Hi, the schools and colleges that buy from our AV catalogue want recorded lessons without a camera operator. I'd like a small pan-tilt tracking camera that stands at the side of a classroom, follows an 850 nm infrared badge on the presenter, and steers a separate video camera over the network. Plan on 3,000 a year. It's a middle-priced product: it should look tidy, but schools compare prices.

It has to follow people from 4 to 14 m away and aim within 10 cm at the far end. Pan should reach at least 150° either side of straight ahead, and tilt from 25° down to 75° up, because we park it looking at the ceiling. Both should turn at 80°/s or faster, to catch someone again after losing them. Shelves are narrow, so everything that turns must stay inside a 175 mm circle, and under 200 mm high at any tilt. Keep it below 1.5 kg. It's for indoor use, 5 to 35 °C. If someone pulls the plug, the head mustn't flop down.

Power is our 12 V DC adapter with the 5.5 mm EIAJ-04 plug, and it should draw about 12 W. It also needs a standard RJ45 network socket, four option switches, and a 1/4-20 tripod thread underneath (ISO 1222). An over-long tripod screw mustn't damage anything. Put a light on the front that shows tracking or idle. Pupils pull at loose cables, so none should show between the moving parts. Our repair bench must be able to open it and close it again without breaking pieces.

**Design reasoning**

**What the room asks of the joints**

An error of 10 cm at 14 m is 0.41°. Reaching 90°/s in 0.1 s, a little above the speed asked for, takes 15.7 rad/s². I estimate 0.6 kg above the pan joint, of which 0.33 kg is the head. If all of it sat at the arm's outer radius of 71 mm, pan would need 0.6 × 0.071² × 15.7 = 0.05 N m. The head stays within 56 mm of the tilt axis, so tilt needs at most 0.33 × 0.056² × 15.7 = 0.016 N m, plus imbalance and friction. The loads are small. Aim, room and the cables' path decide the layout.

**One arm, and a head that just clears the turntable**

A fork would carry the head at both ends, but it adds a second upright, more covers and a bearing line bored through two supports. With one arm, the head's 3.2 N hangs about 42 mm from the outer tilt bearing. On centres 11.5 mm apart, that loads the inner bearing with 3.2 × 42 / 11.5 = 12 N. The belt's pull adds up to 15 × 21.3 / 11.5 = 28 N. Together that is little for a 6801, whose static rating is about 900 N. One arm is enough.

The tilt axis stands 121.8 mm above the shelf. The rear cap sweeps about 56 mm below it and passes the turntable's top, at 63.3 mm, with some 2.5 mm to spare. At the top of its swing the front bezel reaches 178 mm. The hub ends 68 mm from the pan axis, so all that turns stays inside the 155 mm base.

**Motors beside their axes**

A stepper straight on an axis can be driven in microsteps, but at half its holding torque it lags by a third of a 1.8° step, or 147 mm at 14 m. Gears lose to play: 0.1 mm on a wheel of 20 mm radius is 70 mm at that distance. Toothed belts of 2 mm pitch run without that play, 5:1 on pan (16 to 80 teeth) and 4:1 on tilt (16 to 64). Sixteen microsteps give 0.0225° and 0.028°.

The pan motor, 35 mm square with 0.07 N m of holding torque, gives 0.07 × 5 / 2 = 0.175 N m at half load. It stands 42 mm from the axis. Under the spindle it would close the cables' path and, at 20 mm long, raise the whole camera.

The tilt motor, 28 mm square and 32 mm long, gives 0.06 × 4 / 2 = 0.12 N m. Behind the arm's frame, whose outer seat is 55 mm out, it would reach 87 mm before it had a cover, against a limit of 87.5. So it rides in the head, behind the axis, and walks round a fixed pulley.

A gauge draws each motor out with 15 N, about 9 N in each belt span. Pan's peak of 0.31 N m pulls 12 N at the teeth, which leaves the slack span near 2.5 N, still taut.

**Holding the head without power**

The motor weighs 0.11 kg and sits 29 mm behind the axis, so it outweighs the camera module, 0.062 kg at 24 mm in front. With the other parts I estimate 0.015 N m of imbalance. An electric brake needs current and room. A friction brake needs no current and little room: three springs press a steel plate on a felt ring with 3 × 1.1 N/mm × 3.6 mm = 12 N. At a mean radius of 12 mm and a friction of 0.28, that holds 0.04 N m. Scatter may put it anywhere from 0.024 to 0.068. The low end still exceeds the estimated imbalance, leaving out the leads' twist. At the high end the drive needs 0.068 + 0.015 + 0.016 = 0.10 N m of its 0.12.

Friction also costs aim. A load of 0.083 N m against 0.24 of holding torque makes the motor lag by 0.22 of a step, or 0.10° at the head: 25 mm at 14 m.

**Hollow shafts, and cables that twist**

Limited travel needs no slip ring, which would have to pass ten contacts, USB among them. Two finished leads, 2.2 and 1.8 mm thick, run up the pan spindle, along the arm and through the tilt shaft. Their larger plug is 7.5 mm across corners and passes the 8 mm rubber bushes in the 9 mm bores. About 175 mm is free to twist for pan. At 170° the surface of the thicker lead shears by 2.97 × 1.1 / 175 = 1.9 %.

Both shafts are turned from free-cutting steel. Each has a pair of thin ball bearings, 6802 for pan and 6801 for tilt, with a spring that takes out their play. A lug stops pan at about 172°, and a hardened pin in an arc slot stops tilt about 3° beyond its range.

**Frames and covers at 3,000 a year**

I expect this volume to pay for moulds and dies. The arm frame and head cradle are die-cast in aluminium A380, then machined only at seats, mating faces and holes. The pan chassis is die-cast zinc; its weight lies low and doesn't move. The base dome is moulded in PC-ABS, and the other covers in ABS with walls of about 2 mm: silver for turntable, arm and barrel, black for the barrel's two end caps. Parting lines follow the visible seams.

The floor is 2 mm steel, laser-cut, with its rear edge folded up behind the connectors. A blind brass bush in it takes the tripod screw. It has 6.5 mm of thread and ends 1 mm below the main board, so a long screw stops in brass.

**Seeing the badge, and finding home**

A bought camera module without an infrared-cut filter looks through a 2 mm acrylic window that passes 850 nm. Two dowels set its aim, and a foam ring keeps stray light from the lens.

Encoders would cost more than this job needs. The controller counts steps from one optical sensor on each axis. The flags are long arcs, so the sensor also tells on which side home lies.

The main board carries power jack, RJ45 and switches on its rear edge. Its processor gives about 1 W through a soft pad and an aluminium block to the zinc chassis. A board of its own, whose LEDs aren't in the model yet, will light a 40 mm wide lens in the front skirt.

**Building and repair**

The pan unit is built and tensioned on the bench, then screwed to the floor. Dome, arm and arm covers follow. The head's cradle slides onto the tilt shaft, then come the fixed pulley, the motor, the camera and the shells. The end caps snap on last and lock the upper shell; a notch under each takes a blade. Apart from those underneath, one screw shows, in the turntable. The arm covers' screws lie behind the head, so the head comes off first. That costs bench time and buys a clean arm.

**Check against the brief**

- Turning circle: met, 142 mm of 175, inside the base's 155 mm. Height: met, 178 mm of 200 at the worst tilt. Mass: 1.36 kg expected, only 9 % under the 1.5 allowed; a complete unit must be weighed.
- Travel: met, ±170° pan (±150° asked) and −30° to +90° tilt (−25° to +75° asked). Speed: met by calculation, 90°/s on both (80 asked).
- Aim within 10 cm: 25 mm of lag calculated for tilt; belt stretch and the whole chain are to be tested.
- Tracking from 4 to 14 m: to be tested with the chosen lens and badge. Steering the video camera over the network: to be tested with the software.
- Head holds when unplugged: by calculation, at worst 0.024 against an estimated 0.015 N m; to be tested, as the leads' twist adds to the load.
- 12 V plug, RJ45, four switches, tripod thread that stops a long screw, no cable showing between the moving parts: met. Front light: open until the LEDs are drawn and the software shows tracking and idle.
- 12 W: an estimate, to be measured. Rooms of 5 to 35 °C: to be tested.
- Repair: the layout allows it, but closing again unbroken isn't shown; the snaps' strain must be worked out, and the snap fits and the screws driven into ABS need repeated trials.
- Price: not costed; the unit cost, tools included, must be worked out.

Weak spots: the leads' life in twist is unproven; the buyer must say how many cycles to test before release. A head pushed by hand loses its step count and must home again. The turntable has a dust groove and no seal.

design.py (build123d, millimetres) builds the pieces and their assembly, and ends with product, the parts list, where each made piece names the folder of its shop programs. Its other words: bodies: what moves as one, the first standing still; joins: how the copies of a body hold; joints: a tree, each at 0 in the pose drawn; couples: gears, screws, belts and cables; springs: their two ends; cables: drawn only; order: each copy with the way it comes from, and how far; show: about six seconds of the product at work; in_place: wound, tied or threaded where it sits; yearly: how many are made in a year; spec: the ratings, loads, sizes and flows of such a product; drives: what moves each axis; tools: tool points with their payload. Part 1 of 3:

FILE: design.py
"""Base pieces stand about the pan axis, with the connectors at +x. Arm pieces stand about the same axis, with the arm at +y.
Head pieces stand about the point where the two axes meet, and look along -x. Angles about the tilt axis run from +x toward +z."""
import math
from functools import cache

from build123d import *


# ---------------------------------------------------------------- axes
PAN, TILT = -20, 6
PAN_RANGE, TILT_RANGE = (-170, 170), (-30, 90)
OVERRUN = 3  # from the controller's tilt limits to the hard stops
TILT_Z = 121.8  # the tilt axis above the table
WALL = 2.1  # moulded covers
SEAM = 0.3  # the line between two covers

# ---------------------------------------------------------------- base
FOOT_D, FOOT_H = 12, 2.5
FEET = [(x, y) for x in (-46, 46) for y in (-40, 40)]
BASE_R, SKIRT_R, SKIRT_TOP, LEDGE_R = 77.5, 76.6, 16.3, 75.2
DOME_VIA, DOME_EDGE = (68.2, 27.5), (55, 42.6)  # radius and height: on the dome's arc, and at its upper edge
RECESS_R, DOME_TOP, RECESS_Z = 49.6, 43.6, 40.8  # the turntable's rim dips into this groove
DOME_MOUTH_R, DUST_LIP_R = 43, 45
SKIRT_IN_R, SKIRT_IN_DRAFT = 75.2, 5
BULGE_R, BULGE_TOP, BULGE_ARCH_R, BULGE_SLOPE, BULGE_BLEND = 75.8, 22.5, 65, 30, 4  # the brow over the status light
LIGHT_W, LIGHT_H, LIGHT_Z = 40, 3.2, 13
NOTCH_HALF, NOTCH_TOP_HALF, NOTCH_TOP, SKIRT_END_X = 46.7, 34, 29.3, 59.3  # the opening for the connectors
NOTCH_LIP_T = 1.2  # under the dome's overhang, a lip comes down to the rear panel's upper edge
DOME_BOSSES = [(x, y) for x in (-40, 40) for y in (-53, 53)]
INSERT_D, INSERT_L = 4, 5  # M3 heat-set insert
SHEET, BEND_R, BEND_K = 2, 1, 0.38  # steel sheet
PLATE_R, PLATE_TOP = 74.6, FOOT_H + SHEET
PANEL_X, PANEL_Z, PANEL_T, PANEL_GAP = 58.4, 4.4, 0.5, 0.4
FLANGE_X = PANEL_X - PANEL_T - SHEET  # inner face of the plate's rear flange
BEND_X, BEND_Z = FLANGE_X - BEND_R, PLATE_TOP + BEND_R  # where the bend begins and ends
JACK_Y, JACK_Z, JACK_HOLE = -34, 19.3, 9.4
RJ_Y, RJ_W, RJ_H, RJ_L = -3, 16, 13.5, 21.3
DIP_Y, DIP_Z, DIP_HOLE, DIP_PITCH = 33.2, 17.1, (13.2, 8), 2.54
MOUNT_THREAD, MOUNT_PITCH, MOUNT_DEEP, MOUNT_CORE = 6.35, 1.27, 6.5, 5.1  # blind 1/4-20 UNC tripod socket (ISO 1222), and its tap drill
MOUNT_Z, MOUNT_FLOOR = (0.2, 9.5), 0.8  # it reaches the shelf once the feet give 0.2, and its closed end stays 1 under the main board
MOUNT_HOLE, MOUNT_FLANGE_D, MOUNT_BOLT_R, MOUNT_SINK_D = 12, 31, 11, 5.8
VENTS, VENT_SIZE = [(x, y) for x in (14, 21, 28, 35) for y in (-20, 20)], (22, 3)
M3_CLEAR, M25_CLEAR, M2_CLEAR = 3.4, 2.9, 2.2
TIGHT, EASY = 0.02, 0.03  # a dowel is pressed into a hole that is reamed so much under, and slides in one so much over
TAPPING_CLEAR, TAPPING_PILOT = 2.5, 1.75  # for thread-forming screws of 2.2

# ---------------------------------------------------------------- boards
PCB, BOARD_CORNER = 1.6, 1.5
STANDOFF_D, STANDOFF_L = 4.2, 8
BOARD_Z = FOOT_H + STANDOFF_L
BOARD_TOP = BOARD_Z + PCB
MAIN_X, MAIN_HALF = (-22, FLANGE_X - 0.5), 46
MAIN_HOLES = [(-16, -40), (-16, 40), (49, -20), (49, 17)]
JACK_PIN_X, RJ_PEG_X, RJ_PEGS = MAIN_X[1] - 13.7, PANEL_X - 10.7, 11.42  # where the two sockets stand in the board
LED_X, LED_HALF, LED_PITCH = (-68.6, -61), 26, 4.2
LED_HOLES, LED_LEAD = [(-64.8, -22), (-64.8, 22)], (-62.5, -8)
CPU_AT, CPU_SIDE, CPU_H = (22, 12), 14, 1.55  # eLQFP-128
SPREADER_SIDE, SPREADER_H, SPREADER_SCREWS, PAD_T = 20, 6, 5, 3.5  # the soft pad is squeezed to 2.85
SENSOR_HALF, SENSOR_V, SENSOR_HOLES = 9.2, (-3.3, 8.4), [(-6.3, 5.6), (6.3, 5.6)]  # about the light slot, v outward
SENSOR_BODY, SENSOR_SLOT, SENSOR_LEAD_V = (4.2, 5, 5.2), (2, 3.5), 4.6
HEAD_BOARD_X, HEAD_BOARD_Y, HEAD_STANDOFF = (-36, -10.5), (-23, 24), 5
HEAD_BOARD_HOLES = [(x, y) for x in (-33, -19.5) for y in (-10, 10)]
GH = dict(name="GH", pitch=1.25, deep=4.05, high=4.3, side=2.25, out=2.5)  # JST GH latching connectors; out: how far the plug stands out
SH = dict(name="SH", pitch=1, deep=4.25, high=2.9, side=1.5, out=2.3)  # JST SH, whose plugs pass through the hollow shafts
# Sockets: series, ways, the middle of the mouth, and the way that it faces. No two on a board take the same plug, and those in the base face out of its side edges
SOCKET_Y = MAIN_HALF - 1.2
MAIN_SOCKETS = {"signal": (SH, 6, (7.5, SOCKET_Y), 90), "drive": (SH, 4, (-1.5, SOCKET_Y), 90), "sensor": (GH, 3, (32.5, SOCKET_Y), 90), "motor": (GH, 4, (-6.5, -SOCKET_Y), 270), "light": (GH, 5, (4.5, -SOCKET_Y), 270)}
HEAD_SOCKETS = {"signal": (SH, 6, (-30.6, 17.6), 270), "drive": (SH, 4, (-21.6, 17.6), 270), "sensor": (GH, 3, (-11.7, 19.5), 0), "motor": (GH, 4, (-11.7, -4), 0), "camera": (GH, 5, (-11.7, -16.875), 0)}

# ---------------------------------------------------------------- harness
SIGNAL_D, DRIVE_D, LEAD_BEND, CABLE_BORE = 2.2, 1.8, 7, 9  # its two leads lie side by side, and twist in the hollow shafts
CLIP_W, CLIP_T, CLIP_REACH = 5, 0.7, 5.2  # a screwed P-clip grips both leads on the base, on the arm and in the head; reach: from its screw to the leads
CLIP_H = CLIP_T + SIGNAL_D / 2
LOOP_Z, LOOP_R = 15, 7.6  # the free half turn under the pan spindle
BASE_CLIP, BASE_CLIP_Z, ARM_CLIP, HEAD_CLIP = (-2 * LOOP_R - CLIP_REACH, 27), LOOP_Z + CLIP_H, (-CLIP_REACH, 92.5), HEAD_BOARD_HOLES[2]  # their screws

# ---------------------------------------------------------------- belts
PITCH, BELT_W, BELT_BACK, BELT_LAND = 2, 6, 0.376, 0.254  # GT2
BELT_TOOTH = [(0.216, 0.706), (0.481, 0.471), (0.68, 0)]  # half a tooth: along the belt, and below the land
PINION_TEETH, PINION_FACE, PINION_FLANGE_D, PINION_FLANGE_T = 16, 7, 13, 1
PAN_TEETH, PAN_BELT_TEETH, TILT_TEETH, TILT_BELT_TEETH = 80, 95, 64, 73  # 5:1 and 4:1
MOTOR_SHAFT, MOTOR_PILOT = 5, 22
PAN_MOTOR = dict(side=35, length=20, holes=26, thread=3, deep=4, corner=4, shaft=12.2)  # NEMA 14 face
TILT_MOTOR = dict(side=28, length=32, holes=23, thread=2.5, deep=2.5, corner=2.5, shaft=13.2)  # NEMA 11 face; a screw may enter it by 2
PINION_TIGHT = 0.015
TENSION, EYE_D = 2, 2.5  # a motor slides so far each way in its slots, and is drawn out by an eye in its bracket
PAN_EYE, TILT_EYE = -15, 7.5  # from the motor, away from the large pulley; the tilt bracket has one in each ear, clear of the motor's case

# ---------------------------------------------------------------- pan joint
BEARING_W, RING_T, GROOVE_W, STOCK = 5, 1, 1.1, 0.4  # STOCK: left on cast faces for the cutter
SEAT_PLAY = 0.015  # comes off both shafts' bearing seats (g7), so that the inner rings slide under their wave springs
PAN_BEARING = (15, 17.9, 24)  # 6802: bore, inner ring's shoulder, outside
PAN_BEARING_Z, PAN_HOUSING_TOP, PAN_HOUSING_R, PAN_LIP_D = (24, 33.5), 41, 15, 22
PAN_RING_GROOVE_D, PAN_CLIP_GROOVE_D, PAN_WAVE_H, PAN_SHIM_T = 24.8, 14.3, 0.8, 1
PAN_CLIP_Z = PAN_BEARING_Z[0] - PAN_WAVE_H - PAN_SHIM_T - RING_T
DECK_Z, DECK_TOP, DECK_R, DECK_GATE_X = 22.5, 25.5, 36, 36.5  # a tab on the disc takes the gate
CHASSIS_POSTS = [(18, -53), (18, 53), (-34, -36), (-34, 36)]
CHASSIS_PEGS, PEG_D, PEG_L = [(19.7, -58), (19.7, 58)], 2.5, 1.6  # beside the rear posts: one enters a hole in the plate, the other a slot
PAN_SLOTS_Y, PAN_SLOTS_SHIFT = 24.5, 9  # with the turntable cover off, a key reaches both tension screws between the foot and the dome's mouth
SLOT_BOSS_H, PAN_SENSOR_R, PAN_BELT_Z = 3.5, 19.7, 33.2
STOP_R, STOP_W, STOP_TOP, LUG_Z = (30, 35), 4, 46.5, 42.5  # the lug meets the post at 172 degrees
SPINDLE_END, SPINDLE_BORE, SPINDLE_NECK_D, SPINDLE_FLANGE_D = 19.8, CABLE_BORE, 17.5, 38
SPINDLE_FLANGE_Z, SPINDLE_PILOT_D, SPINDLE_PILOT_H, PILOT_RECESS = (42, 46), 14, 2, 2.8  # the arm's recess also takes a cable bush's collar
SPINDLE_BOLT_R, FOOT_SCREWS, PULLEY_SCREWS = 14.5, (30, 150, 270), (90, 210, 330)
PULLEY_WALL, PAN_DOWEL_D, PAN_DOWEL_L = 2, 2.5, 12

# ---------------------------------------------------------------- turntable and arm
TABLE_Z, TABLE_R, TABLE_EDGE, TABLE_VIA, TABLE_TOP = 42, 48.7, (48.4, 52.7), (40, 58.5), (29.8, 63.3)
COVER_SCREW_Y, COVER_WELL_D, COVER_SEAT_Z, COVER_BOSS_Z = -7.7, 5.2, 58.6, 57
COVER_POSTS = [(-31, 10), (31, 10), (0, -32)]
BOW_Y, BOW_Z = 15.8, 81.6  # the arm bows about this line
ARM_IN_R, ARM_SEAM_R, ARM_EDGE_R, ARM_CROWN_R, ARM_HALF, ARM_LEAN, BOW_SWEEP = 27, 31.6, 36, 43, 30.9, 2, 75
ARM_FACE_Y, ARM_SEAM_Y = BOW_Y + ARM_IN_R, BOW_Y + ARM_SEAM_R
HUB_R, HUB_SHOULDER, HUB_VIA, HUB_EDGE, HUB_END = 31.2, (31, 50.5), (28.4, 58.8), (23.2, 66.9), 68  # radius, and y
FRAME_FOOT_Z, FRAME_FOOT_R, FRAME_GATE_Y, FRAME_HUB_R = (51, 54), 39, -38, 10  # a flat on the foot takes the gate
NECK_PAD_Y, NECK_PAD_T = 11, 1.2  # the foot is thicker from its screws to the upright
WEB_R, WEB_HALF, WEB_DRAFT, RIB_R, RIB_X = (32.2, 36.2), 23.2, 0.6, 38.8, 13
FRAME_FLAT_Y, FRAME_FLAT_Z, FRAME_BACK_Y, FRAME_DISC_R = 49, 79, BOW_Y + WEB_R[1], 26.5
FRAME_BOSS_Y, FRAME_BOSS_R, CABLE_SLOT = 55, 13, (7, -4, 49)  # the slot: width, from y, to y
NOSE_ANGLE, TRIM_W, TRIM_T, TRIM_ARC = 33, 5.6, 1, 7  # so far down the bow the slot ends in a full round, and a rubber trim covers this
HUB_SCREW_R, HUB_SCREWS, WELL_T = 23, (215, 325, 90), 1.5  # the first two also hold the inner cover
INNER_TOP, TONGUE_Z = TILT_Z + 2, (BOW_Z + 1, TILT_Z - 20)  # where the inner cover ends
ARM_SCREWS, ARM_SCREW_SINK = [(-6.5, 85), (6.5, 85)], 1  # x and z

# ---------------------------------------------------------------- tilt joint
TILT_BEARING = (12, 14.9, 21)  # 6801: bore, inner ring's shoulder, outside
TILT_BEARING_Y, TILT_HOUSING_END, TILT_HOUSING_R, TILT_LIP_D = (28, 39.5), 47.2, 13, 18.5
TILT_RING_GROOVE_D, TILT_CLIP_GROOVE_D, TILT_WAVE_H, TILT_SHIM_T = 21.6, 11.5, 2.2, 0.5
SHAFT_END, SHAFT_BORE, SHAFT_PILOT_D, SHAFT_LEAD = 10.5, CABLE_BORE, 14.5, 0.5
SHAFT_FLAT, FLAT_W = 5.6, 4  # two sunk flats for the pulley's set screws: their height above the axis, and their width along it
SET_SCREW, SET_SCREWS, SET_SCREW_Y = (3, 3), (0, 90), 14.2  # tightened to 0.2 N m, the two hold about 1 N m against the drive's peak of 0.21
BOSS_D, KNURL_D, SLEEVE_END = 18, 15, 22.7  # the pulley's steel hub: its boss, and the knurl that the acetal is moulded round
SHAFT_FLANGE_D, SHAFT_FLANGE_T, SHAFT_BOLT_R, SHAFT_SCREWS = 27, 2.5, 10.2, (90, 210, 330)
TILT_DOWEL_D, TILT_DOWEL_L, TILT_DOWEL_ANGLE = 2.5, 8, 30
TILT_CLIP_Y = TILT_BEARING_Y[0] - TILT_WAVE_H - TILT_SHIM_T - RING_T
TILT_HUB_Y, TILT_BELT_Y = (SET_SCREW_Y - 3, TILT_CLIP_Y), 20.7  # the hub stops on the circlip
FLAG_R, FLAG_T, FLAG_ANGLE, FLAG_END = 17.5, 1.2, 65, 30
FLAG_ARC = OVERRUN + 2 - TILT_RANGE[0]  # the flag shades the sensor from level down to the stop, so it also tells on which side home lies
PIN_R, PIN_ANGLE, PIN_D, PIN_L, PIN_BOSS_END = 16.5, 222, 3, 20, 42
# The brake: three springs on the fixed pulley press a keyed steel plate on a felt ring on the cradle, with 12 N. That holds 0.04 N m (0.024 to 0.068 with the
# scatter of sizes and friction) against the head's imbalance of 0.015; at worst the two take 0.083 of the drive's rated 0.12.
FELT_D, FELT_T, FELT_SQUEEZE = (20, 28), 2, 0.2  # soft wool felt, 0.18 g/cm3
BRAKE_D, BRAKE_T, BRAKE_TABS = (20, 28.4), 0.8, (30, 150, 270)
TAB_R, TAB_W, TAB_PLAY, TAB_TRAVEL, FORK_T, FORK_END = 15.2, 4, 0.2, 0.8, 1.3, 25.2  # each tab slides in a fork of the pulley, and is in it before the springs press
SPRING_D, SPRING_WIRE, SPRING_COILS, SPRING_FREE, SPRING_R = 4, 0.4, 5, 8.3, 12  # 1.1 N/mm and 4 N each
CRADLE_Y, CRADLE_DISC_R, TILT_SENSOR_Y = (26.5, 29.5), 27, 32.5
MOTOR_POST_Z, MOTOR_POST_Y = 18, 14
SHELF_X, SHELF_END, SHELF_UNDER, SHELF_DRAFT = (-36, -18), -23, -18.4, 1
LUG_X, LUG_END, LUG_UNDER, LUG_TOP = (1, 21.5), 42.3, -12.2, -9
SHELF_SCREWS, LUG_SCREW, CAMERA_SCREWS = [(-32, -19), (-32, 19)], (17.5, 39), [(-25, -18.5), (-25, 18.5)]
CAMERA_PINS, CAMERA_PIN_D, CAMERA_PIN_L, CAMERA_PIN_OUT = [(-32, 11), (-22, -11)], 2.5, 6, 2.5  # two dowels set the camera's aim

# ---------------------------------------------------------------- head
BARREL_R, BARREL_X, BARREL_WALL = 39.2, (-36.2, 34.6), 2.3
SPIGOT_R, SPIGOT_IN_R, SPIGOT_L, CAP_GAP = 37.5, 35.6, 3.3, 0.2  # the caps snap over these ends
BEAD, BEAD_ARC, BEADS = 0.65, 14, range(45, 360, 90)  # four short beads in each cap: on over 31 degrees, and off over 45
PRY_NOTCH = (1.2, 6, 1.5)  # under the barrel, a blade enters the seam of each cap here: long, wide and deep
COLLAR_R, COLLAR_Y, COLLAR_NECK, COLLAR_BLEND = 30.9, 40.9, (28.6, 42), 1
LIP_T, LIP_H = 1.1, 1.3  # the upper shell's tongue
BEZEL_BAND_X, BEZEL_VIA, BEZEL_LIP = -40.6, (-45.6, 32.4), (-50.4, 22.8)
APERTURE_R, WINDOW_X, WINDOW_D, WINDOW_T = 19.5, -46.6, 44, 2
CAP_BAND_X, CAP_VIA, CAP_LIP, CAP_FLOOR = 39.8, (45, 33), (49.4, 26.3), (47.6, 24.7)
VENT_R, VENT_W, VENT_ARC = 21.2, 2.8, 57  # the rear cap's four slots
CAMERA_SIDE, CAMERA_FRONT, LENS_D, LENS_FRONT, EAR_T = 29, WINDOW_X + WINDOW_T + 6, 24, -43.6, 1.5
BAFFLE_D, BAFFLE_T = (23.5, 40), 8.5  # squeezed to 6
SHELF_TOP, HEAD_BOARD_Z = -CAMERA_SIDE / 2, CAMERA_SIDE / 2 + HEAD_STANDOFF

LOW = (Align.CENTER, Align.CENTER, Align.MIN)
CUT = Mode.SUBTRACT


# ================================================================ helpers
def tan(degrees):
    return math.tan(math.radians(degrees))


def polar(r, degrees):
    return r * math.cos(math.radians(degrees)), r * math.sin(math.radians(degrees))


def level(z):
    return Plane.XY.offset(z)


def across(y, z=0):
    """The plane square to the tilt axis at y. Its axes are x and z, and it faces -y."""
    return Plane((0, y, z), x_dir=(1, 0, 0), z_dir=(0, -1, 0))


def outline(plane, *corners):
    """A closed sketch. A corner is (u, v), or (u, v, radius) if it is rounded; ("via", u, v) makes its side an arc."""
    with BuildSketch(plane) as sketch:
        with BuildLine():
            last, via = corners[0][:2], None
            for corner in (*corners[1:], corners[0]):
                if corner[0] == "via":
                    via = corner[1:]
                    continue
                ThreePointArc(last, via, corner[:2]) if via else Line(last, corner[:2])
                last, via = corner[:2], None
        make_face()
        for corner in corners:
            if corner[0] != "via" and len(corner) == 3:
                fillet(sketch.vertices().sort_by_distance((*corner[:2], 0))[0], corner[2])
    return sketch.sketch


def about_z(*corners, mode=Mode.ADD):
    """Revolves an outline of (radius, z)."""
    revolve(outline(Plane.XZ, *corners), Axis.Z, mode=mode)


def about_y(*corners, z=0, mode=Mode.ADD):
    """Revolves an outline of (radius, y) about the tilt axis, which lies at z."""
    revolve(outline(Plane((0, 0, z), x_dir=(0, 0, 1), z_dir=(-1, 0, 0)), *corners), Axis((0, 0, z), (0, 1, 0)), mode=mode)


def about_x(*corners, mode=Mode.ADD):
    """Revolves an outline of (x, radius) about the optical axis."""
    revolve(outline(Plane.XY, *corners), Axis.X, mode=mode)


def block(x, y, z, mode=Mode.ADD):
    with Locations((min(x), min(y), min(z))):
        Box(abs(x[1] - x[0]), abs(y[1] - y[0]), abs(z[1] - z[0]), align=Align.MIN, mode=mode)


def pegs(plane, points, d, length, draft=0, mode=Mode.ADD):
    """Round bosses or holes that are d across at the plane, and narrow by their draft along its normal (against it, if length < 0)."""
    for point in points:
        with Locations(Plane(plane.from_local_coords(point), x_dir=plane.x_dir, z_dir=plane.z_dir * math.copysign(1, length))):
            if draft:
                Cone(d / 2, d / 2 - abs(length) * tan(draft), abs(length), align=LOW, mode=mode)
            else:
                Cylinder(d / 2, abs(length), align=LOW, mode=mode)


def roots(part, plane):
    """The edges round all that stands on the part's largest face in that plane."""
    face = part.faces().filter_by(lambda f: f.geom_type == GeomType.PLANE and abs(plane.to_local_coords(f.center()).Z) < 0.001).sort_by(SortBy.AREA)[-1]
    beside = lambda wire: part.part.is_inside(wire @ 0.3 + plane.z_dir * 0.05, 0.03)
    return [edge for wire in face.inner_wires() if beside(wire) for edge in wire.edges()]


def drilled(plane, points, d, depth):
    """Blind holes against the plane's normal, with the drill's point."""
    pegs(plane, points, d, -depth, mode=CUT)
    with Locations(*[Plane(plane.from_local_coords((*point, -depth)), z_dir=-plane.z_dir) for point in points]):
        Cone(d / 2, 0, d / 2 / tan(59), align=LOW, mode=CUT)


def tapped(plane, points, d, depth):
    """Blind tapped holes: the thread to depth, and the tap drill 3 pitches further."""
    pegs(plane, points, d, -depth, mode=CUT)
    drilled(plane, points, d - THREAD_PITCH[d], depth + 3 * THREAD_PITCH[d])


THREAD_PITCH = {2: 0.4, 2.5: 0.45, 3: 0.5}


def pitch_r(teeth):
    return teeth * PITCH / (2 * math.pi)


def centres(teeth, belt_teeth):
    """The distance at which a belt lies taut on a pulley and the pinion."""
    large, small, distance = pitch_r(teeth), pitch_r(PINION_TEETH), belt_teeth * PITCH / 4
    for _ in range(20):
        lean = math.asin((large - small) / distance)
        distance = (belt_teeth * PITCH - large * (math.pi + 2 * lean) - small * (math.pi - 2 * lean)) / (2 * math.cos(lean))
    return distance


PAN_CENTRES, TILT_CENTRES = centres(PAN_TEETH, PAN_BELT_TEETH), centres(TILT_TEETH, TILT_BELT_TEETH)
PAN_MOTOR_X, TILT_MOTOR_X = -round(PAN_CENTRES, 1), round(TILT_CENTRES, 1)
PAN_SLOTS = [(PAN_MOTOR_X + PAN_SLOTS_SHIFT, y) for y in (-PAN_SLOTS_Y, PAN_SLOTS_Y)]
MOTOR_POSTS = [(TILT_MOTOR_X, z) for z in (-MOTOR_POST_Z, MOTOR_POST_Z)]
SPREADER_HOLES = [(CPU_AT[0], CPU_AT[1] + y) for y in (-SPREADER_SCREWS, SPREADER_SCREWS)]
PAN_SENSOR_HOLES = [(u, PAN_SENSOR_R + v) for u, v in SENSOR_HOLES]
TILT_SENSOR_HOLES = [polar(math.hypot(u, FLAG_R + v), FLAG_ANGLE - math.degrees(math.atan2(u, FLAG_R + v))) for u, v in SENSOR_HOLES]
FOOT_HOLES, PULLEY_HOLES = ([polar(SPINDLE_BOLT_R, a) for a in angles] for angles in (FOOT_SCREWS, PULLEY_SCREWS))
PAN_DOWEL_AT, TILT_DOWEL_AT, PIN_AT = (SPINDLE_BOLT_R, 0), polar(SHAFT_BOLT_R, TILT_DOWEL_ANGLE), polar(PIN_R, PIN_ANGLE)
MOUNT_HOLES = [polar(MOUNT_BOLT_R, a) for a in (0, 120, 240)]
SPRING_SEATS = [polar(SPRING_R, a + 60) for a in BRAKE_TABS]
SHAFT_HOLES, HUB_HOLES = [polar(SHAFT_BOLT_R, a) for a in SHAFT_SCREWS], [polar(HUB_SCREW_R, a) for a in HUB_SCREWS]


def toothed(plane, teeth, bore_r):
    """The section of a GT2 pulley, with a groove on its x axis."""
    groove = outline(Plane.XY, (0.3, 0.68), (-0.75, 0.56, 0.5), (-0.75, -0.56, 0.5), (0.3, -0.68))
    with BuildSketch(plane) as wheel:
        Circle(pitch_r(teeth) - BELT_LAND)
        with PolarLocations(pitch_r(teeth) - BELT_LAND, teeth):
            add(groove, mode=CUT)
        Circle(bore_r, mode=CUT)
    return wheel.sketch


def arc_slot(plane, r, start, end, width):
    with BuildSketch(plane) as slot:
        SlotArc(Edge.make_circle(r, start_angle=start, end_angle=end), width)
    return slot.sketch


def sector(plane, radii, start, end):
    mid = (start + end) / 2
    return outline(plane, polar(radii[0], start), polar(radii[1], start), ("via", *polar(radii[1], mid)), polar(radii[1], end), polar(radii[0], end), ("via", *polar(radii[0], mid)))


def oblong(plane, u, v, r=0):
    """A rectangle from u[0] to u[1] and v[0] to v[1]."""
    return outline(plane, *[(a, b, r) if r else (a, b) for a, b in ((u[0], v[0]), (u[1], v[0]), (u[1], v[1]), (u[0], v[1]))])


# ================================================================ base
def bulge(drop):
    """All that lies under the sloping arch of the brow, lowered by drop."""
    with BuildPart() as brow:
        slope = Vector(1, 0, tan(BULGE_SLOPE)).normalized()
        axis = Vector(-BULGE_R, 0, BULGE_TOP - drop) + Vector(slope.Z, 0, -slope.X) * BULGE_ARCH_R
        with Locations(Plane(axis, x_dir=(0, 1, 0), z_dir=slope)):
            Cylinder(BULGE_ARCH_R, 120)
        block((-BASE_R - 5, -58), (-45, 45), (SKIRT_TOP - 6, DOME_TOP), Mode.INTERSECT)
    return brow.part


@cache
def dome_skin():
    with BuildPart() as brow:
        about_z((0, SKIRT_TOP - 1), (BULGE_R + 0.05, SKIRT_TOP - 1), (BULGE_R - 1, DOME_TOP), (0, DOME_TOP))
        add(bulge(0), mode=Mode.INTERSECT)
        fillet(brow.edges().filter_by(lambda e: e.geom_type == GeomType.BSPLINE and (e @ 0.5).Z > SKIRT_TOP and math.hypot((e @ 0.5).X, (e @ 0.5).Y) > LEDGE_R - 0.5), 1)
    with BuildPart() as skin:
        about_z((0, FOOT_H), (BASE_R, FOOT_H), (SKIRT_R, SKIRT_TOP, 0.6), (LEDGE_R, SKIRT_TOP), ("via", *DOME_VIA), (*DOME_EDGE, 2), (RECESS_R, DOME_TOP, 0.5),
                (RECESS_R - 0.15, RECESS_Z, 0.5), (DUST_LIP_R, RECESS_Z, 0.5), (DUST_LIP_R - 0.15, DOME_TOP), (0, DOME_TOP))
        add(brow.part)
        fillet(skin.edges().filter_by(lambda e: e.geom_type == GeomType.BSPLINE and (e @ 0.5).Z > SKIRT_TOP and math.hypot((e @ 0.5).X, (e @ 0.5).Y) < LEDGE_R - 1), BULGE_BLEND)
    return skin.part


def skirt_in_r(z):
    return SKIRT_IN_R - (z - FOOT_H) * tan(SKIRT_IN_DRAFT)


@cache
def dome_room():
    under = RECESS_Z - 2
    with BuildPart() as room:
        about_z((0, 0), (BASE_R, 0), (BASE_R - 1.3, 8), ("via", DOME_VIA[0] - 1.8, DOME_VIA[1] - 1.4), (DOME_EDGE[0] - 1.3, DOME_EDGE[1] - 2, 1), (RECESS_R + 2.1, DOME_TOP - 2.6, 0.6),
                (RECESS_R + 2, under, 1), (DOME_MOUTH_R + 0.2, under), (DOME_MOUTH_R, DOME_TOP + 1), (0, DOME_TOP + 1))
        add(bulge(2.5))
        about_z((0, 0), (skirt_in_r(0), 0), (skirt_in_r(50), 50), (0, 50), mode=Mode.INTERSECT)
    return room.part


def notch_outline(plane, gap, bottom):
    """The rear opening in y and z, smaller all round by gap."""
    half, foot, top, top_half = NOTCH_HALF - gap, SKIRT_TOP - 0.4 * gap, NOTCH_TOP - gap, NOTCH_TOP_HALF - 0.4 * gap
    lean = 0 if gap else 0.25
    return outline(plane, (-half - lean, bottom), (half + lean, bottom), (half, foot, 2), (top_half, top, 7), (-top_half, top, 7), (-half, foot, 2))


def light_outline(plane, gap):
    with BuildSketch(plane) as slot:
        with Locations((0, LIGHT_Z)):
            SlotOverall(LIGHT_W - 2 * gap, LIGHT_H - 2 * gap)
    return slot.sketch


def skirt_ends():
    """What the flat takes off the skirt's two ends beside the opening."""
    with BuildPart() as ends:
        extrude(outline(Plane.XZ, (SKIRT_END_X + 0.35, 0), (70, 0), (70, 20), (SKIRT_END_X - 0.05, 20)), 55, both=True)
        block((50, 75), (-44, 44), (-1, 21), CUT)
    return ends.part


def make_base_dome():
    with BuildPart() as bosses:
        pegs(level(PLATE_TOP), DOME_BOSSES, 7.8, 28, -0.6)
        for x, y in DOME_BOSSES:
            r = math.hypot(x, y)
            extrude(oblong(Plane((0, 0, PLATE_TOP + 1.5), x_dir=(x, y, 0), z_dir=(0, 0, 1)), (r + 3, BASE_R), (-0.5, 0.5)), 20, taper=-0.6)
        pegs(level(PLATE_TOP), DOME_BOSSES, INSERT_D, INSERT_L + 1.5, mode=CUT)
        pegs(level(PLATE_TOP + INSERT_L + 1.5), DOME_BOSSES, INSERT_D - 0.1, 22, 0.6, CUT)
    with BuildPart() as hollow:
        add(dome_room())
        add(bosses.part, mode=CUT)
        extrude(oblong(level(NOTCH_TOP - 0.5), (PANEL_X - NOTCH_LIP_T, PANEL_X), (-NOTCH_TOP_HALF, NOTCH_TOP_HALF)), 10, dir=(0, 0, 1), taper=-0.7, mode=CUT)  # the lip over the panel
    with BuildPart() as dome:
        add(dome_skin())
        add(hollow.part, mode=CUT)
        extrude(notch_outline(Plane.YZ.offset(50), 0, 0), 30, dir=(1, 0, 0), mode=CUT)
        add(skirt_ends(), mode=CUT)
        extrude(light_outline(Plane.YZ.offset(-66), 0), 15, dir=(-1, 0, 0), mode=CUT)
    return dome.part


def make_light_pipe():
    low, high = LIGHT_Z - 2.9, LIGHT_Z + 2.9
    outer_r = lambda z: BASE_R + (SKIRT_R - BASE_R) * (z - FOOT_H) / (SKIRT_TOP - FOOT_H)
    with BuildPart() as lens:
        extrude(light_outline(Plane.YZ.offset(-70), 0.12), 10, dir=(-1, 0, 0), taper=0.6)
        about_z((skirt_in_r(low) - 1, low), (outer_r(low), low), (outer_r(high), high), (skirt_in_r(high) - 1, high), mode=Mode.INTERSECT)
    with BuildPart() as pipe:
        extrude(oblong(Plane.YZ.offset(-66), (-LIGHT_W / 2 - 2, LIGHT_W / 2 + 2), (low, high), 1), 12, dir=(-1, 0, 0), taper=1)  # flange
        about_z((skirt_in_r(low) - 1.4, low), (skirt_in_r(low) - 0.03, low), (skirt_in_r(high) - 0.03, high), (skirt_in_r(high) - 1.4, high), mode=Mode.INTERSECT)
        add(lens.part)
    return pipe.part


def panel_holes(plane):
    with BuildSketch(plane) as holes:
        with Locations((JACK_Y, JACK_Z)):
            Circle(JACK_HOLE / 2)
        with Locations((RJ_Y, BOARD_TOP + RJ_H / 2)):
            RectangleRounded(RJ_W + 1.2, RJ_H + 1.1, 0.4)
        with Locations((DIP_Y, DIP_Z)):
            RectangleRounded(*DIP_HOLE, 0.6)
    return holes.sketch


def plate_outline():
    """The flat part of the bottom plate, up to its bend."""
    half, relief = NOTCH_HALF - PANEL_GAP, BEND_X - 1
    with BuildSketch() as flat:
        Circle(PLATE_R)
        add(oblong(Plane.XY, (relief, BASE_R), (-BASE_R, BASE_R)), mode=CUT)
        add(oblong(Plane.XY, (relief - 1, BEND_X), (-half, half)))
        Circle(MOUNT_HOLE / 2, mode=CUT)
        with Locations(*DOME_BOSSES, *CHASSIS_POSTS):
            Circle(M3_CLEAR / 2, mode=CUT)
        with Locations(*MAIN_HOLES, *LED_HOLES):
            Circle(STANDOFF_D / 2, mode=CUT)
        with Locations(CHASSIS_PEGS[0]):
            Circle(PEG_D / 2 + 0.05, mode=CUT)
        with Locations(Pos(*CHASSIS_PEGS[1]) * Pos(0, 0.1)):
            SlotOverall(PEG_D + 0.9, PEG_D + 0.1, rotation=90, mode=CUT)
        with Locations(*VENTS):
            SlotOverall(*VENT_SIZE, rotation=90, mode=CUT)
    return flat.sketch


def make_bottom_plate():
    with BuildPart() as plate:
        extrude(plate_outline().moved(Pos(0, 0, FOOT_H)), SHEET, dir=(0, 0, 1))
        extrude(sector(Plane((BEND_X, 0, BEND_Z), x_dir=(1, 0, 0), z_dir=(0, -1, 0)), (BEND_R, BEND_R + SHEET), -90, 0), NOTCH_HALF - PANEL_GAP, both=True)
        extrude(notch_outline(Plane.YZ.offset(FLANGE_X), PANEL_GAP, BEND_Z), SHEET, dir=(1, 0, 0))
        extrude(panel_holes(Plane.YZ.offset(FLANGE_X)), SHEET, dir=(1, 0, 0), mode=CUT)
        pegs(level(FOOT_H), MOUNT_HOLES, 2.5, SHEET, mode=CUT)
    return plate.part


def mount_profile():
    """The bush's outside from its lower face up, as (radius, z): flange, and the pilot that passes through the plate."""
    (low, high), pilot, flange = MOUNT_Z, MOUNT_HOLE / 2 - 0.1, MOUNT_FLANGE_D / 2
    return [(flange - 0.3, low), (flange, low + 0.3), (flange, FOOT_H - 0.3), (flange - 0.3, FOOT_H), (pilot, FOOT_H), (pilot, high - 0.5), (pilot - 0.5, high)]


def make_mounting_bush():
    """The mount's screw clamps the wide flange on the shelf, and three screws hold this to the plate. A screw that is too long stops in the bush."""
    (low, high), r, core = MOUNT_Z, MOUNT_THREAD / 2, MOUNT_CORE / 2
    with BuildPart() as bush:
        about_z(*mount_profile(), (0, high), (0, high - MOUNT_FLOOR), (core, high - MOUNT_FLOOR), (core, low + MOUNT_DEEP), (r, low + MOUNT_DEEP), (r, low + 0.3), (r + 0.3, low))
        pegs(level(low), MOUNT_HOLES, M25_CLEAR, FOOT_H - low, mode=CUT)
        pegs(level(low), MOUNT_HOLES, MOUNT_SINK_D, (MOUNT_SINK_D - M25_CLEAR) / 2, 45, CUT)
    return bush.part


def make_rear_panel():
    with BuildPart() as panel:
        extrude(notch_outline(Plane.YZ.offset(PANEL_X - PANEL_T), PANEL_GAP, PANEL_Z), PANEL_T, dir=(1, 0, 0))
        extrude(panel_holes(Plane.YZ.offset(PANEL_X - PANEL_T)), PANEL_T, dir=(1, 0, 0), mode=CUT)
    return panel.part


def board(x, y, holes, hole_d):
    with BuildPart() as bare:
        extrude(oblong(Plane.XY, x, y, BOARD_CORNER), PCB, dir=(0, 0, 1))
        pegs(Plane.XY, holes, hole_d, PCB, mode=CUT)
    return bare.part


def make_main_board():
    with BuildPart() as main:
        add(board(MAIN_X, (-MAIN_HALF, MAIN_HALF), MAIN_HOLES, 3.2))
        pegs(Plane.XY, [(RJ_PEG_X, RJ_Y + y) for y in (-RJ_PEGS / 2, RJ_PEGS / 2)], 3.25, PCB, mode=CUT)
        pegs(Plane.XY, [(RJ_PEG_X - 3.05, RJ_Y + y) for y in (0.25 - RJ_W / 2, RJ_W / 2 - 0.25)], 1.6, PCB, mode=CUT)  # for the shield's tabs
        with BuildSketch():  # for the jack's three flat pins
            with Locations(*[Pos(JACK_PIN_X + x, JACK_Y + y) * Rot(0, 0, angle) for x, y, angle in ((0, 0, 90), (6, 0, 90), (3, 4.7, 0))]):
                SlotOverall(3, 1)
        extrude(amount=PCB, mode=CUT)
    return main.part


def make_light_board():
    return board(LED_X, (-LED_HALF, LED_HALF), LED_HOLES, 3.2)


def make_sensor_board():
    return board((-SENSOR_HALF, SENSOR_HALF), SENSOR_V, SENSOR_HOLES, M2_CLEAR)


def make_interface_board():
    return board(HEAD_BOARD_X, HEAD_BOARD_Y, HEAD_BOARD_HOLES, M2_CLEAR)


def make_heat_spreader():
    with BuildPart() as spreader:
        Box(SPREADER_SIDE, SPREADER_SIDE, SPREADER_H, align=LOW)
        pegs(Plane.XY, [(0, -SPREADER_SCREWS), (0, SPREADER_SCREWS)], 2.5, SPREADER_H, mode=CUT)
    return spreader.part


def make_thermal_pad():
    with BuildPart() as pad:
        extrude(oblong(Plane.XY, (-CPU_SIDE / 2, CPU_SIDE / 2), (-CPU_SIDE / 2, CPU_SIDE / 2), 1), PAD_T, dir=(0, 0, 1))
    return pad.part


# ================================================================ pan joint
def deck_outline():
    """The chassis from above: a disc, two legs to the side posts, and a fork round the motor."""
    fork, (post_x, post_y) = PAN_MOTOR["side"] / 2 + 1.2, CHASSIS_POSTS[3]
    with BuildSketch(level(DECK_Z)) as deck:
        Circle(DECK_R)
        add(oblong(Plane.XY, (DECK_R - 5, DECK_GATE_X), (-8, 8), 1))
        for x, y in CHASSIS_PEGS:
            SlotCenterPoint((x / 2, y / 2), (0.94 * x, 0.94 * y), 13)
        for side in (-1, 1):
            add(outline(Plane.XY, *[(x, side * y, 2) for x, y in ((-10, fork), (-10, 30), (post_x + 2, post_y + 6), (post_x - 5, post_y + 5), (PAN_MOTOR_X - 6, PAN_SLOTS_Y + 3), (PAN_MOTOR_X - 6, fork))][::-side]))
        add(oblong(Plane.XY, (-60, PAN_MOTOR_X + fork + TENSION), (-fork - 0.2, fork + 0.2), 2), mode=CUT)
        add(oblong(Plane.XY, (-3.3, 3.3), (PAN_SENSOR_R - 3, PAN_SENSOR_R + 6.8), 1), mode=CUT)  # for the sensor's pins and lead
    return deck.sketch


@cache
def chassis_casting():
    seat_r = PAN_BEARING[2] / 2
    with BuildPart() as chassis:
        extrude(deck_outline(), DECK_TOP - DECK_Z, dir=(0, 0, 1), taper=3)
        about_z((0, DECK_TOP), (PAN_HOUSING_R + 0.4, DECK_TOP), (PAN_HOUSING_R, PAN_HOUSING_TOP), (0, PAN_HOUSING_TOP))
        pegs(level(DECK_Z), CHASSIS_POSTS, 7, PLATE_TOP - DECK_Z, 1.3)
        for post, peg in zip(CHASSIS_POSTS, CHASSIS_PEGS):  # a fin on each rear post carries its peg
            with BuildSketch(level(DECK_Z)):
                SlotCenterPoint(((post[0] + peg[0]) / 2, (post[1] + peg[1]) / 2), peg, PEG_D + 1.5)
            extrude(amount=PLATE_TOP - DECK_Z, taper=1.3)
        pegs(level(PLATE_TOP), CHASSIS_PEGS, PEG_D, -PEG_L, 5)
        pegs(level(DECK_Z), PAN_SLOTS, 6.8, -SLOT_BOSS_H, 2)
        pegs(level(DECK_Z), [BASE_CLIP], 5.4, BASE_CLIP_Z - DECK_Z, 2)
        extrude(oblong(level(DECK_TOP), (STOP_R[0] - 0.5, STOP_R[1] + 0.4), (-STOP_W / 2 - 0.4, STOP_W / 2 + 0.4), 1), STOP_TOP - DECK_TOP, dir=(0, 0, 1), taper=1.2)
        for x, y in CHASSIS_POSTS:  # ribs out to the posts
            x0, y0 = (11.5, math.copysign(8.5, y)) if x > 0 else (-13, math.copysign(26, y))
            with BuildSketch(level(DECK_TOP)):
                SlotCenterPoint(((x + x0) / 2, (y + y0) / 2), (x, y), 2.6)
            extrude(amount=3, taper=3)
        fillet(roots(chassis, level(DECK_TOP)), 0.8)
        about_z((0, DECK_Z), (PAN_LIP_D / 2 - STOCK, DECK_Z), (seat_r - STOCK, PAN_HOUSING_TOP), (0, PAN_HOUSING_TOP), mode=CUT)
    return chassis.part


def seat_profile(lip_d, seat_d, groove_d, lip, floor, groove, end):
    """A bearing housing's bore as (radius, along): lip, seat, snap ring groove and lead-in."""
    return [(0, lip), (lip_d / 2, lip), (lip_d / 2, floor), (seat_d / 2, floor), (seat_d / 2, groove), (groove_d / 2, groove), (groove_d / 2, groove + GROOVE_W), (seat_d / 2, groove + GROOVE_W),
            (seat_d / 2, end - 0.4), (seat_d / 2 + 0.4, end), (0, end)]


def make_pan_chassis():
    with BuildPart() as chassis:
        add(chassis_casting())
        about_z(*seat_profile(PAN_LIP_D, PAN_BEARING[2], PAN_RING_GROOVE_D, DECK_Z, PAN_BEARING_Z[0], PAN_BEARING_Z[1] + BEARING_W, PAN_HOUSING_TOP), mode=CUT)
        tapped(Plane((0, 0, PLATE_TOP), x_dir=(1, 0, 0), z_dir=(0, 0, -1)), [(x, -y) for x, y in CHASSIS_POSTS], 3, 7)
        tapped(Plane((*BASE_CLIP, BASE_CLIP_Z), z_dir=(0, 0, -1)), [(0, 0)], 2, 5.4)
        pegs(level(DECK_TOP), PAN_SLOTS, 3, -10, mode=CUT)
        pegs(level(DECK_TOP), PAN_SENSOR_HOLES, 2, -4, mode=CUT)
        pegs(level(DECK_TOP), SPREADER_HOLES, M25_CLEAR, -4, mode=CUT)
    return chassis.part


def spindle_profile():
    """The spindle's outside from its lower end up, as (radius, z)."""
    r, neck, flange, pilot = (PAN_BEARING[0] - SEAT_PLAY) / 2, SPINDLE_NECK_D / 2, SPINDLE_FLANGE_D / 2, SPINDLE_PILOT_D / 2 - 0.015
    shoulder, (low, high), groove = PAN_BEARING_Z[1] + BEARING_W, SPINDLE_FLANGE_Z, PAN_CLIP_Z
    top = high + SPINDLE_PILOT_H
    return [(r - 0.4, SPINDLE_END), (r, SPINDLE_END + 0.4), (r, groove), (PAN_CLIP_GROOVE_D / 2, groove), (PAN_CLIP_GROOVE_D / 2, groove + GROOVE_W), (r, groove + GROOVE_W), (r, shoulder), (neck, shoulder), (neck, low),
            (flange - 0.4, low), (flange, low + 0.4), (flange, high - 0.4), (flange - 0.4, high), (pilot, high), (pilot, top - 0.4), (pilot - 0.4, top)]


def make_pan_spindle():
    bore, top = SPINDLE_BORE / 2, SPINDLE_FLANGE_Z[1] + SPINDLE_PILOT_H
    with BuildPart() as spindle:
        about_z(*spindle_profile(), (bore + 0.5, top), (bore, top - 0.5), (bore, SPINDLE_END + 0.5), (bore + 0.5, SPINDLE_END))
        pegs(level(SPINDLE_FLANGE_Z[0]), FOOT_HOLES + PULLEY_HOLES, 3, 5, mode=CUT)
        pegs(level(SPINDLE_FLANGE_Z[0]), [PAN_DOWEL_AT], PAN_DOWEL_D - TIGHT, 5, mode=CUT)
    return spindle.part


def spacer(bearing, length):
    """A ring between the outer rings of two bearings."""
    out = bearing[2] / 2 - 0.03
    with BuildPart() as ring:
        about_z((out - 1.3, 0), (out - 0.3, 0), (out, 0.3), (out, length - 0.3), (out - 0.3, length), (out - 1.3, length))
    return ring.part


def make_pan_spacer():
    return spacer(PAN_BEARING, PAN_BEARING_Z[1] - PAN_BEARING_Z[0] - BEARING_W)

PAN_RIM_Z = (PAN_BELT_Z - PINION_FACE / 2, PAN_BELT_Z + PINION_FACE / 2)


def flag(plane, r, height, start, arc):
    """A curved vane that stands on the plane and passes through a sensor's slot."""
    root, tip = FLAG_T / 2, FLAG_T / 2 - height * tan(0.6)
    with BuildPart() as vane:
        section = Plane(plane.origin, x_dir=plane.x_dir.rotate(Axis((0, 0, 0), plane.z_dir), start), z_dir=-plane.y_dir.rotate(Axis((0, 0, 0), plane.z_dir), start))
        revolve(outline(section, (r - root, 0), (r + root, 0), (r + tip, height), (r - tip, height)), Axis(plane.origin, plane.z_dir), arc)
    return vane.part


def make_pan_pulley():
    """A hat over the bearing housing. The half ring inside its rim is the home flag: it also tells on which side home lies."""
    (low, web), seat, inside, r = PAN_RIM_Z, SPINDLE_FLANGE_Z[1], SPINDLE_FLANGE_D / 2 + 0.05, pitch_r(PAN_TEETH)
    top = seat + PULLEY_WALL
    with BuildPart() as pulley:
        about_z((inside + 0.15, web), (r + 1.3, web), (r + 1.26, web + PULLEY_WALL), (inside + PULLEY_WALL + 0.15, web + PULLEY_WALL, 0.8), (inside + PULLEY_WALL, top, 1.5), (FRAME_HUB_R + 1, top), (FRAME_HUB_R + 1, seat), (inside, seat))
        extrude(toothed(level(low), PAN_TEETH, 1), web - low, dir=(0, 0, 1))
        pegs(level(low), [(0, 0)], 2 * r - 5.2, web - low, 1, CUT)
        add(flag(Plane((0, 0, web), x_dir=(1, 0, 0), z_dir=(0, 0, -1)), PAN_SENSOR_R + 0.05, web - low, 90, 180))
        pegs(level(seat), FOOT_HOLES, 8.4, PULLEY_WALL, mode=CUT)
        pegs(level(seat), PULLEY_HOLES, M3_CLEAR, PULLEY_WALL, mode=CUT)
        pegs(level(seat), [PAN_DOWEL_AT], PAN_DOWEL_D + 0.1, PULLEY_WALL, mode=CUT)
    return pulley.part


def motor_holes(motor):
    return [(x, y) for x in (-motor["holes"] / 2, motor["holes"] / 2) for y in (-motor["holes"] / 2, motor["holes"] / 2)]


def bracket(motor, slots_y, clear, eyes, shift=0):
    """A plate that takes a stepper by its pilot, with two slotted ears, and eyes for the gauge that sets the belt's tension."""
    half, ear = motor["side"] / 2 + 1, slots_y + clear / 2 + 2.2
    reach = max(shift + 5.8, *[x + EYE_D / 2 + SHEET for x, _ in eyes])
    with BuildPart() as plate:
        side = [(half, half, 2), (reach + 0.5, half + 2, 2), (reach, ear, 2), (shift - 5.8, ear, 2), (shift - 6.3, half + 2, 2), (-half, half, 2)]
        if (tab := min(x for x, _ in eyes) - EYE_D / 2 - SHEET) < -half:
            side += [(-half, 3.5, 1), (tab, 3.5, 2)]
        extrude(outline(Plane.XY, *side, *[(x, -y, r) for x, y, r in side[::-1]]), SHEET, dir=(0, 0, 1))
        pegs(Plane.XY, [(0, 0)], MOTOR_PILOT + 0.2, SHEET, mode=CUT)
        pegs(Plane.XY, motor_holes(motor), clear, SHEET, mode=CUT)
        pegs(Plane.XY, eyes, EYE_D, SHEET, mode=CUT)
        with BuildSketch():
            with Locations((shift, -slots_y), (shift, slots_y)):
                SlotCenterToCenter(2 * TENSION, clear)
        extrude(amount=SHEET, mode=CUT)
    return plate.part


def make_pan_motor_bracket():
    return bracket(PAN_MOTOR, PAN_SLOTS_Y, M3_CLEAR, [(PAN_EYE, 0)], PAN_SLOTS_SHIFT)


# ================================================================ turntable and arm
BOW_AXIS = Axis((0, BOW_Y, BOW_Z), (-1, 0, 0))


def swept(*corners, top=TILT_Z, sweep=BOW_SWEEP):
    """A section of (x, radius) that runs down the arm from top, and round its bow."""
    section = outline(Plane((0, BOW_Y, BOW_Z), x_dir=(1, 0, 0), z_dir=(0, 0, 1)), *corners)
    with BuildPart() as arm:
        extrude(section, top - BOW_Z, dir=(0, 0, 1))
        revolve(section, BOW_AXIS, sweep)
    return arm.part


def arm_half(r):
    """The arm is widest at its seam, and both covers lean in from there."""
    return ARM_HALF - abs(r - ARM_SEAM_R) * tan(ARM_LEAN)


@cache
def table_skin():
    with BuildPart() as skin:
        about_z((0, TABLE_Z), (TABLE_R, TABLE_Z), (*TABLE_EDGE, 0.8), ("via", *TABLE_VIA), (*TABLE_TOP, 1.5), (0, TABLE_TOP[1]))
    return skin.part


@cache
def table_room():
    with BuildPart() as room:
        about_z((0, TABLE_Z - 8), (TABLE_R - WALL + 0.25, TABLE_Z - 8), (TABLE_EDGE[0] - WALL, TABLE_EDGE[1] - 1, 1), ("via", TABLE_VIA[0] - 1, TABLE_VIA[1] - 1.8), (TABLE_TOP[0] - 0.4, TABLE_TOP[1] - WALL, 2), (0, TABLE_TOP[1] - WALL))
    return room.part


def arm_gap():
    """The notch that the turntable's cover leaves for the arm."""
    with BuildPart() as gap:
        extrude(oblong(level(TABLE_Z - 1), (-ARM_HALF - 0.35, ARM_HALF + 0.35), (BOW_Y + 4, 60)), 25, dir=(0, 0, 1), taper=0.7)
        pegs(Plane.YZ.offset(-40), [(BOW_Y, BOW_Z)], 2 * (ARM_IN_R - 0.25), 80, mode=CUT)
    return gap.part


def cover_well():
    """The screw's well, with its chamfered mouth."""
    top, r = TABLE_TOP[1], COVER_WELL_D / 2
    with BuildPart() as well:
        about_z((0, COVER_BOSS_Z), (M25_CLEAR / 2, COVER_BOSS_Z), (M25_CLEAR / 2, COVER_SEAT_Z), (r - 0.1, COVER_SEAT_Z), (r, top - 0.4), (r + 0.4, top), (0, top))
    return well.part.moved(Pos(0, COVER_SCREW_Y))


def make_turntable_cover():
    with BuildPart() as hollow:
        add(table_room())
        pegs(level(COVER_BOSS_Z), [(0, COVER_SCREW_Y)], COVER_WELL_D + 2.8, 6, -1.5, CUT)
        for x, y, along in [(*at, along) for at in COVER_POSTS for along in ((1, 0, 0), (0, 1, 0))]:  # cross-ribbed posts that stand on the frame's foot, with their tips in its holes
            seat = Plane((x, y, FRAME_FOOT_Z[1]), x_dir=along, z_dir=(0, 0, 1))
            extrude(oblong(seat, (-2.4, 2.4), (-0.5, 0.5)), 8, dir=(0, 0, 1), taper=-0.7, mode=CUT)
            extrude(oblong(seat, (-1.1, 1.1), (-0.5, 0.5)), 2.5, dir=(0, 0, -1), taper=2, mode=CUT)
    with BuildPart() as cover:
        add(table_skin())
        add(hollow.part, mode=CUT)
        add(cover_well(), mode=CUT)
        add(arm_gap(), mode=CUT)
    return cover.part


@cache
def inner_cover_skin():
    seam = ARM_SEAM_R - SEAM / 2
    with BuildPart() as skin:
        add(swept((-arm_half(ARM_IN_R), ARM_IN_R, 1), (arm_half(ARM_IN_R), ARM_IN_R, 1), (arm_half(seam), seam), (-arm_half(seam), seam), top=INNER_TOP - SEAM))
        add(table_room(), mode=CUT)
    return skin.part


def inner_cover_wells():
    """The wells that hide two screws behind the collar."""
    with BuildPart() as wells:
        pegs(across(ARM_FACE_Y, TILT_Z), HUB_HOLES[:2], 5, ARM_FACE_Y + WELL_T - FRAME_FLAT_Y, 1.5)
        pegs(across(ARM_FACE_Y, TILT_Z), HUB_HOLES[:2], TAPPING_CLEAR, ARM_FACE_Y - FRAME_FLAT_Y)
    return wells.part


def make_inner_arm_cover():
    inside, floor = ARM_HALF - WALL, ARM_IN_R + WALL
    with BuildPart() as cover:
        add(inner_cover_skin())
        add(swept((-inside + 0.15, floor, 0.6), (inside - 0.15, floor, 0.6), (inside, ARM_SEAM_R + 1), (-inside, ARM_SEAM_R + 1), top=INNER_TOP + 1, sweep=BOW_SWEEP + 2), mode=CUT)
        pegs(across(FRAME_FLAT_Y, TILT_Z), HUB_HOLES[:2], 7.4, FRAME_FLAT_Y - ARM_FACE_Y - 1, -1.5)
        for side in (-1, 1):  # tongues that enter the outer cover
            extrude(oblong(across(ARM_SEAM_Y + 1.8), sorted((side * (inside - 1.4), side * (inside - 0.35))), TONGUE_Z), 5.2, dir=(0, -1, 0), taper=-1)
            extrude(oblong(across(ARM_SEAM_Y - 0.5), sorted((side * (inside - 1), side * (inside + 0.5))), (TONGUE_Z[0] + 0.1, TONGUE_Z[1] - 0.1)), 2.8, dir=(0, -1, 0), taper=-1)
            extrude(oblong(across(FRAME_FLAT_Y), sorted((side * 17, side * 18.2)), (BOW_Z + 1, BOW_Z + 12)), 5, dir=(0, -1, 0), taper=-1)  # ribs that bear on the frame
        pegs(across(ARM_FACE_Y, TILT_Z), [(0, 0)], 2 * (PIN_R + PIN_D / 2 + 0.6), -WALL - 0.5, mode=CUT)
        add(inner_cover_wells(), mode=CUT)
    return cover.part


def outer_section(wall, start):
    """The outer cover's section from the radius start out to its crown, smaller by wall."""
    edge = (arm_half(ARM_EDGE_R) - wall, ARM_EDGE_R - 0.6 * wall, 0.6 if wall else 1)
    foot = ARM_HALF - (start - ARM_SEAM_R) * tan(ARM_LEAN) - wall
    return (-foot, start), (foot, start), edge, ("via", 0, ARM_CROWN_R - wall), (-edge[0], *edge[1:])


def hub_crown():
    """A point halfway out on the hub's end, which is part of a sphere."""
    r, rise = HUB_EDGE[0], HUB_END - HUB_EDGE[1]
    sphere = (r**2 + rise**2) / (2 * rise)
    return r / 2, HUB_END - sphere + math.sqrt(sphere**2 - (r / 2) ** 2)


@cache
def outer_cover_skin():
    seam = ARM_SEAM_R + SEAM / 2
    with BuildPart() as rim:  # the cover's share of the turntable's rim
        about_z((0, TABLE_Z), (TABLE_R, TABLE_Z), (TABLE_EDGE[0] - 0.06, TABLE_EDGE[1] + 2), (0, TABLE_EDGE[1] + 2))
        block((-ARM_HALF + 0.3, ARM_HALF - 0.3), (34.5, 60), (0, 60), Mode.INTERSECT)
    with BuildPart() as skin:
        about_y((0, ARM_FACE_Y), (HUB_R - 0.2, ARM_FACE_Y, 0.7), (HUB_R, ARM_SEAM_Y + SEAM / 2), HUB_SHOULDER, ("via", *HUB_VIA), (*HUB_EDGE, 1.5), ("via", *hub_crown()), (0, HUB_END), z=TILT_Z)
        block((-40, 40), (30, ARM_SEAM_Y + SEAM / 2), (60, INNER_TOP), CUT)
        add(swept(*outer_section(0, seam)))
        add(rim.part)
    return skin.part


@cache
def outer_cover_room():
    with BuildPart() as room:
        about_y((0, ARM_FACE_Y - 2), (HUB_R - WALL + 0.1, ARM_FACE_Y - 2), (HUB_SHOULDER[0] - WALL, HUB_SHOULDER[1] - 0.2), ("via", HUB_VIA[0] - 1.9, HUB_VIA[1] - 0.9), (HUB_EDGE[0] - 1.1, HUB_EDGE[1] - 2, 1), (0, HUB_END - WALL), z=TILT_Z)
        add(swept(*outer_section(WALL + 0.15, ARM_IN_R), sweep=BOW_SWEEP + 2))
        add(table_room())
    return room.part


def make_outer_arm_cover():
    with BuildPart() as bosses:
        pegs(across(FRAME_BACK_Y, TILT_Z), HUB_HOLES, 4.6, -15, -0.7)
        pegs(across(FRAME_BACK_Y), ARM_SCREWS, 4.6, -7, -1)
        for angle in HUB_SCREWS:
            x, z = polar(1, angle)
            extrude(oblong(Plane((0, FRAME_BACK_Y + 1, TILT_Z), x_dir=(x, 0, z), z_dir=(0, 1, 0)), (HUB_SCREW_R + 1.5, HUB_R + 4), (-0.5, 0.5)), 12, dir=(0, 1, 0), taper=-0.7)
    with BuildPart() as hollow:
        add(outer_cover_room())
        add(bosses.part, mode=CUT)
    with BuildPart() as cover:
        add(outer_cover_skin())
        add(hollow.part, mode=CUT)
        pegs(across(FRAME_BACK_Y, TILT_Z), HUB_HOLES, TAPPING_PILOT + 0.1, -11.3, 0.55, CUT)
        pegs(across(FRAME_BACK_Y), ARM_SCREWS, TAPPING_PILOT + 0.05, -5.1, 0.55, CUT)
    return cover.part


def on_bow(r, degrees):
    """The y and z of a point at the radius r, so far down the bow."""
    return BOW_Y + polar(r, degrees)[0], BOW_Z - polar(r, degrees)[1]


def web_face(top):
    """The upright's inner face in y and z, from the foot up to top."""
    r = WEB_R[0]
    start = math.degrees(math.asin((BOW_Z - FRAME_FOOT_Z[1]) / r))
    return [on_bow(r, start), ("via", *on_bow(r, start / 2)), on_bow(r, 0), (BOW_Y + r + (top - BOW_Z) * tan(WEB_DRAFT), top)]


def web_back(r, top):
    """A face of the upright's outer side at the radius r, from top down to the foot's underside."""
    end = math.degrees(math.asin((BOW_Z - FRAME_FOOT_Z[0]) / r))
    return [(BOW_Y + r, top), on_bow(r, 0), ("via", *on_bow(r, end / 2)), on_bow(r, end)]


NOSE_AT = on_bow(sum(WEB_R) / 2, NOSE_ANGLE)


def nose(grow):
    """The round end of the cable slot in y and z, from the bow's inner face to its back, and larger by grow."""
    dy, dz = polar((WEB_R[1] - WEB_R[0]) / 2 + grow, 270 - NOSE_ANGLE)
    return [on_bow(WEB_R[0] - grow, NOSE_ANGLE), ("via", NOSE_AT[0] + dy, NOSE_AT[1] + dz), on_bow(WEB_R[1] + grow, NOSE_ANGLE)]


def cable_slot():
    width, start, end = CABLE_SLOT
    inside, outside = WEB_R[0] - 8, WEB_R[1] + 8
    with BuildPart() as slot:
        extrude(oblong(level(SPINDLE_FLANGE_Z[1] - 1), (-width / 2, width / 2), (start, end), 2), 22, dir=(0, 0, 1), taper=1.5)
        extrude(outline(Plane.YZ, on_bow(inside, 0), on_bow(inside, NOSE_ANGLE), *nose(0), on_bow(outside, NOSE_ANGLE), on_bow(outside, 0)), width, both=True, mode=CUT)
    return slot.part


def stop_slot():
    """The arc that the head's pin runs in; its ends are the tilt stops."""
    return arc_slot(across(FRAME_BACK_Y, TILT_Z), PIN_R, PIN_ANGLE - TILT_RANGE[1] - OVERRUN + 1, PIN_ANGLE - TILT_RANGE[0] + OVERRUN - 1, PIN_D + 0.9)
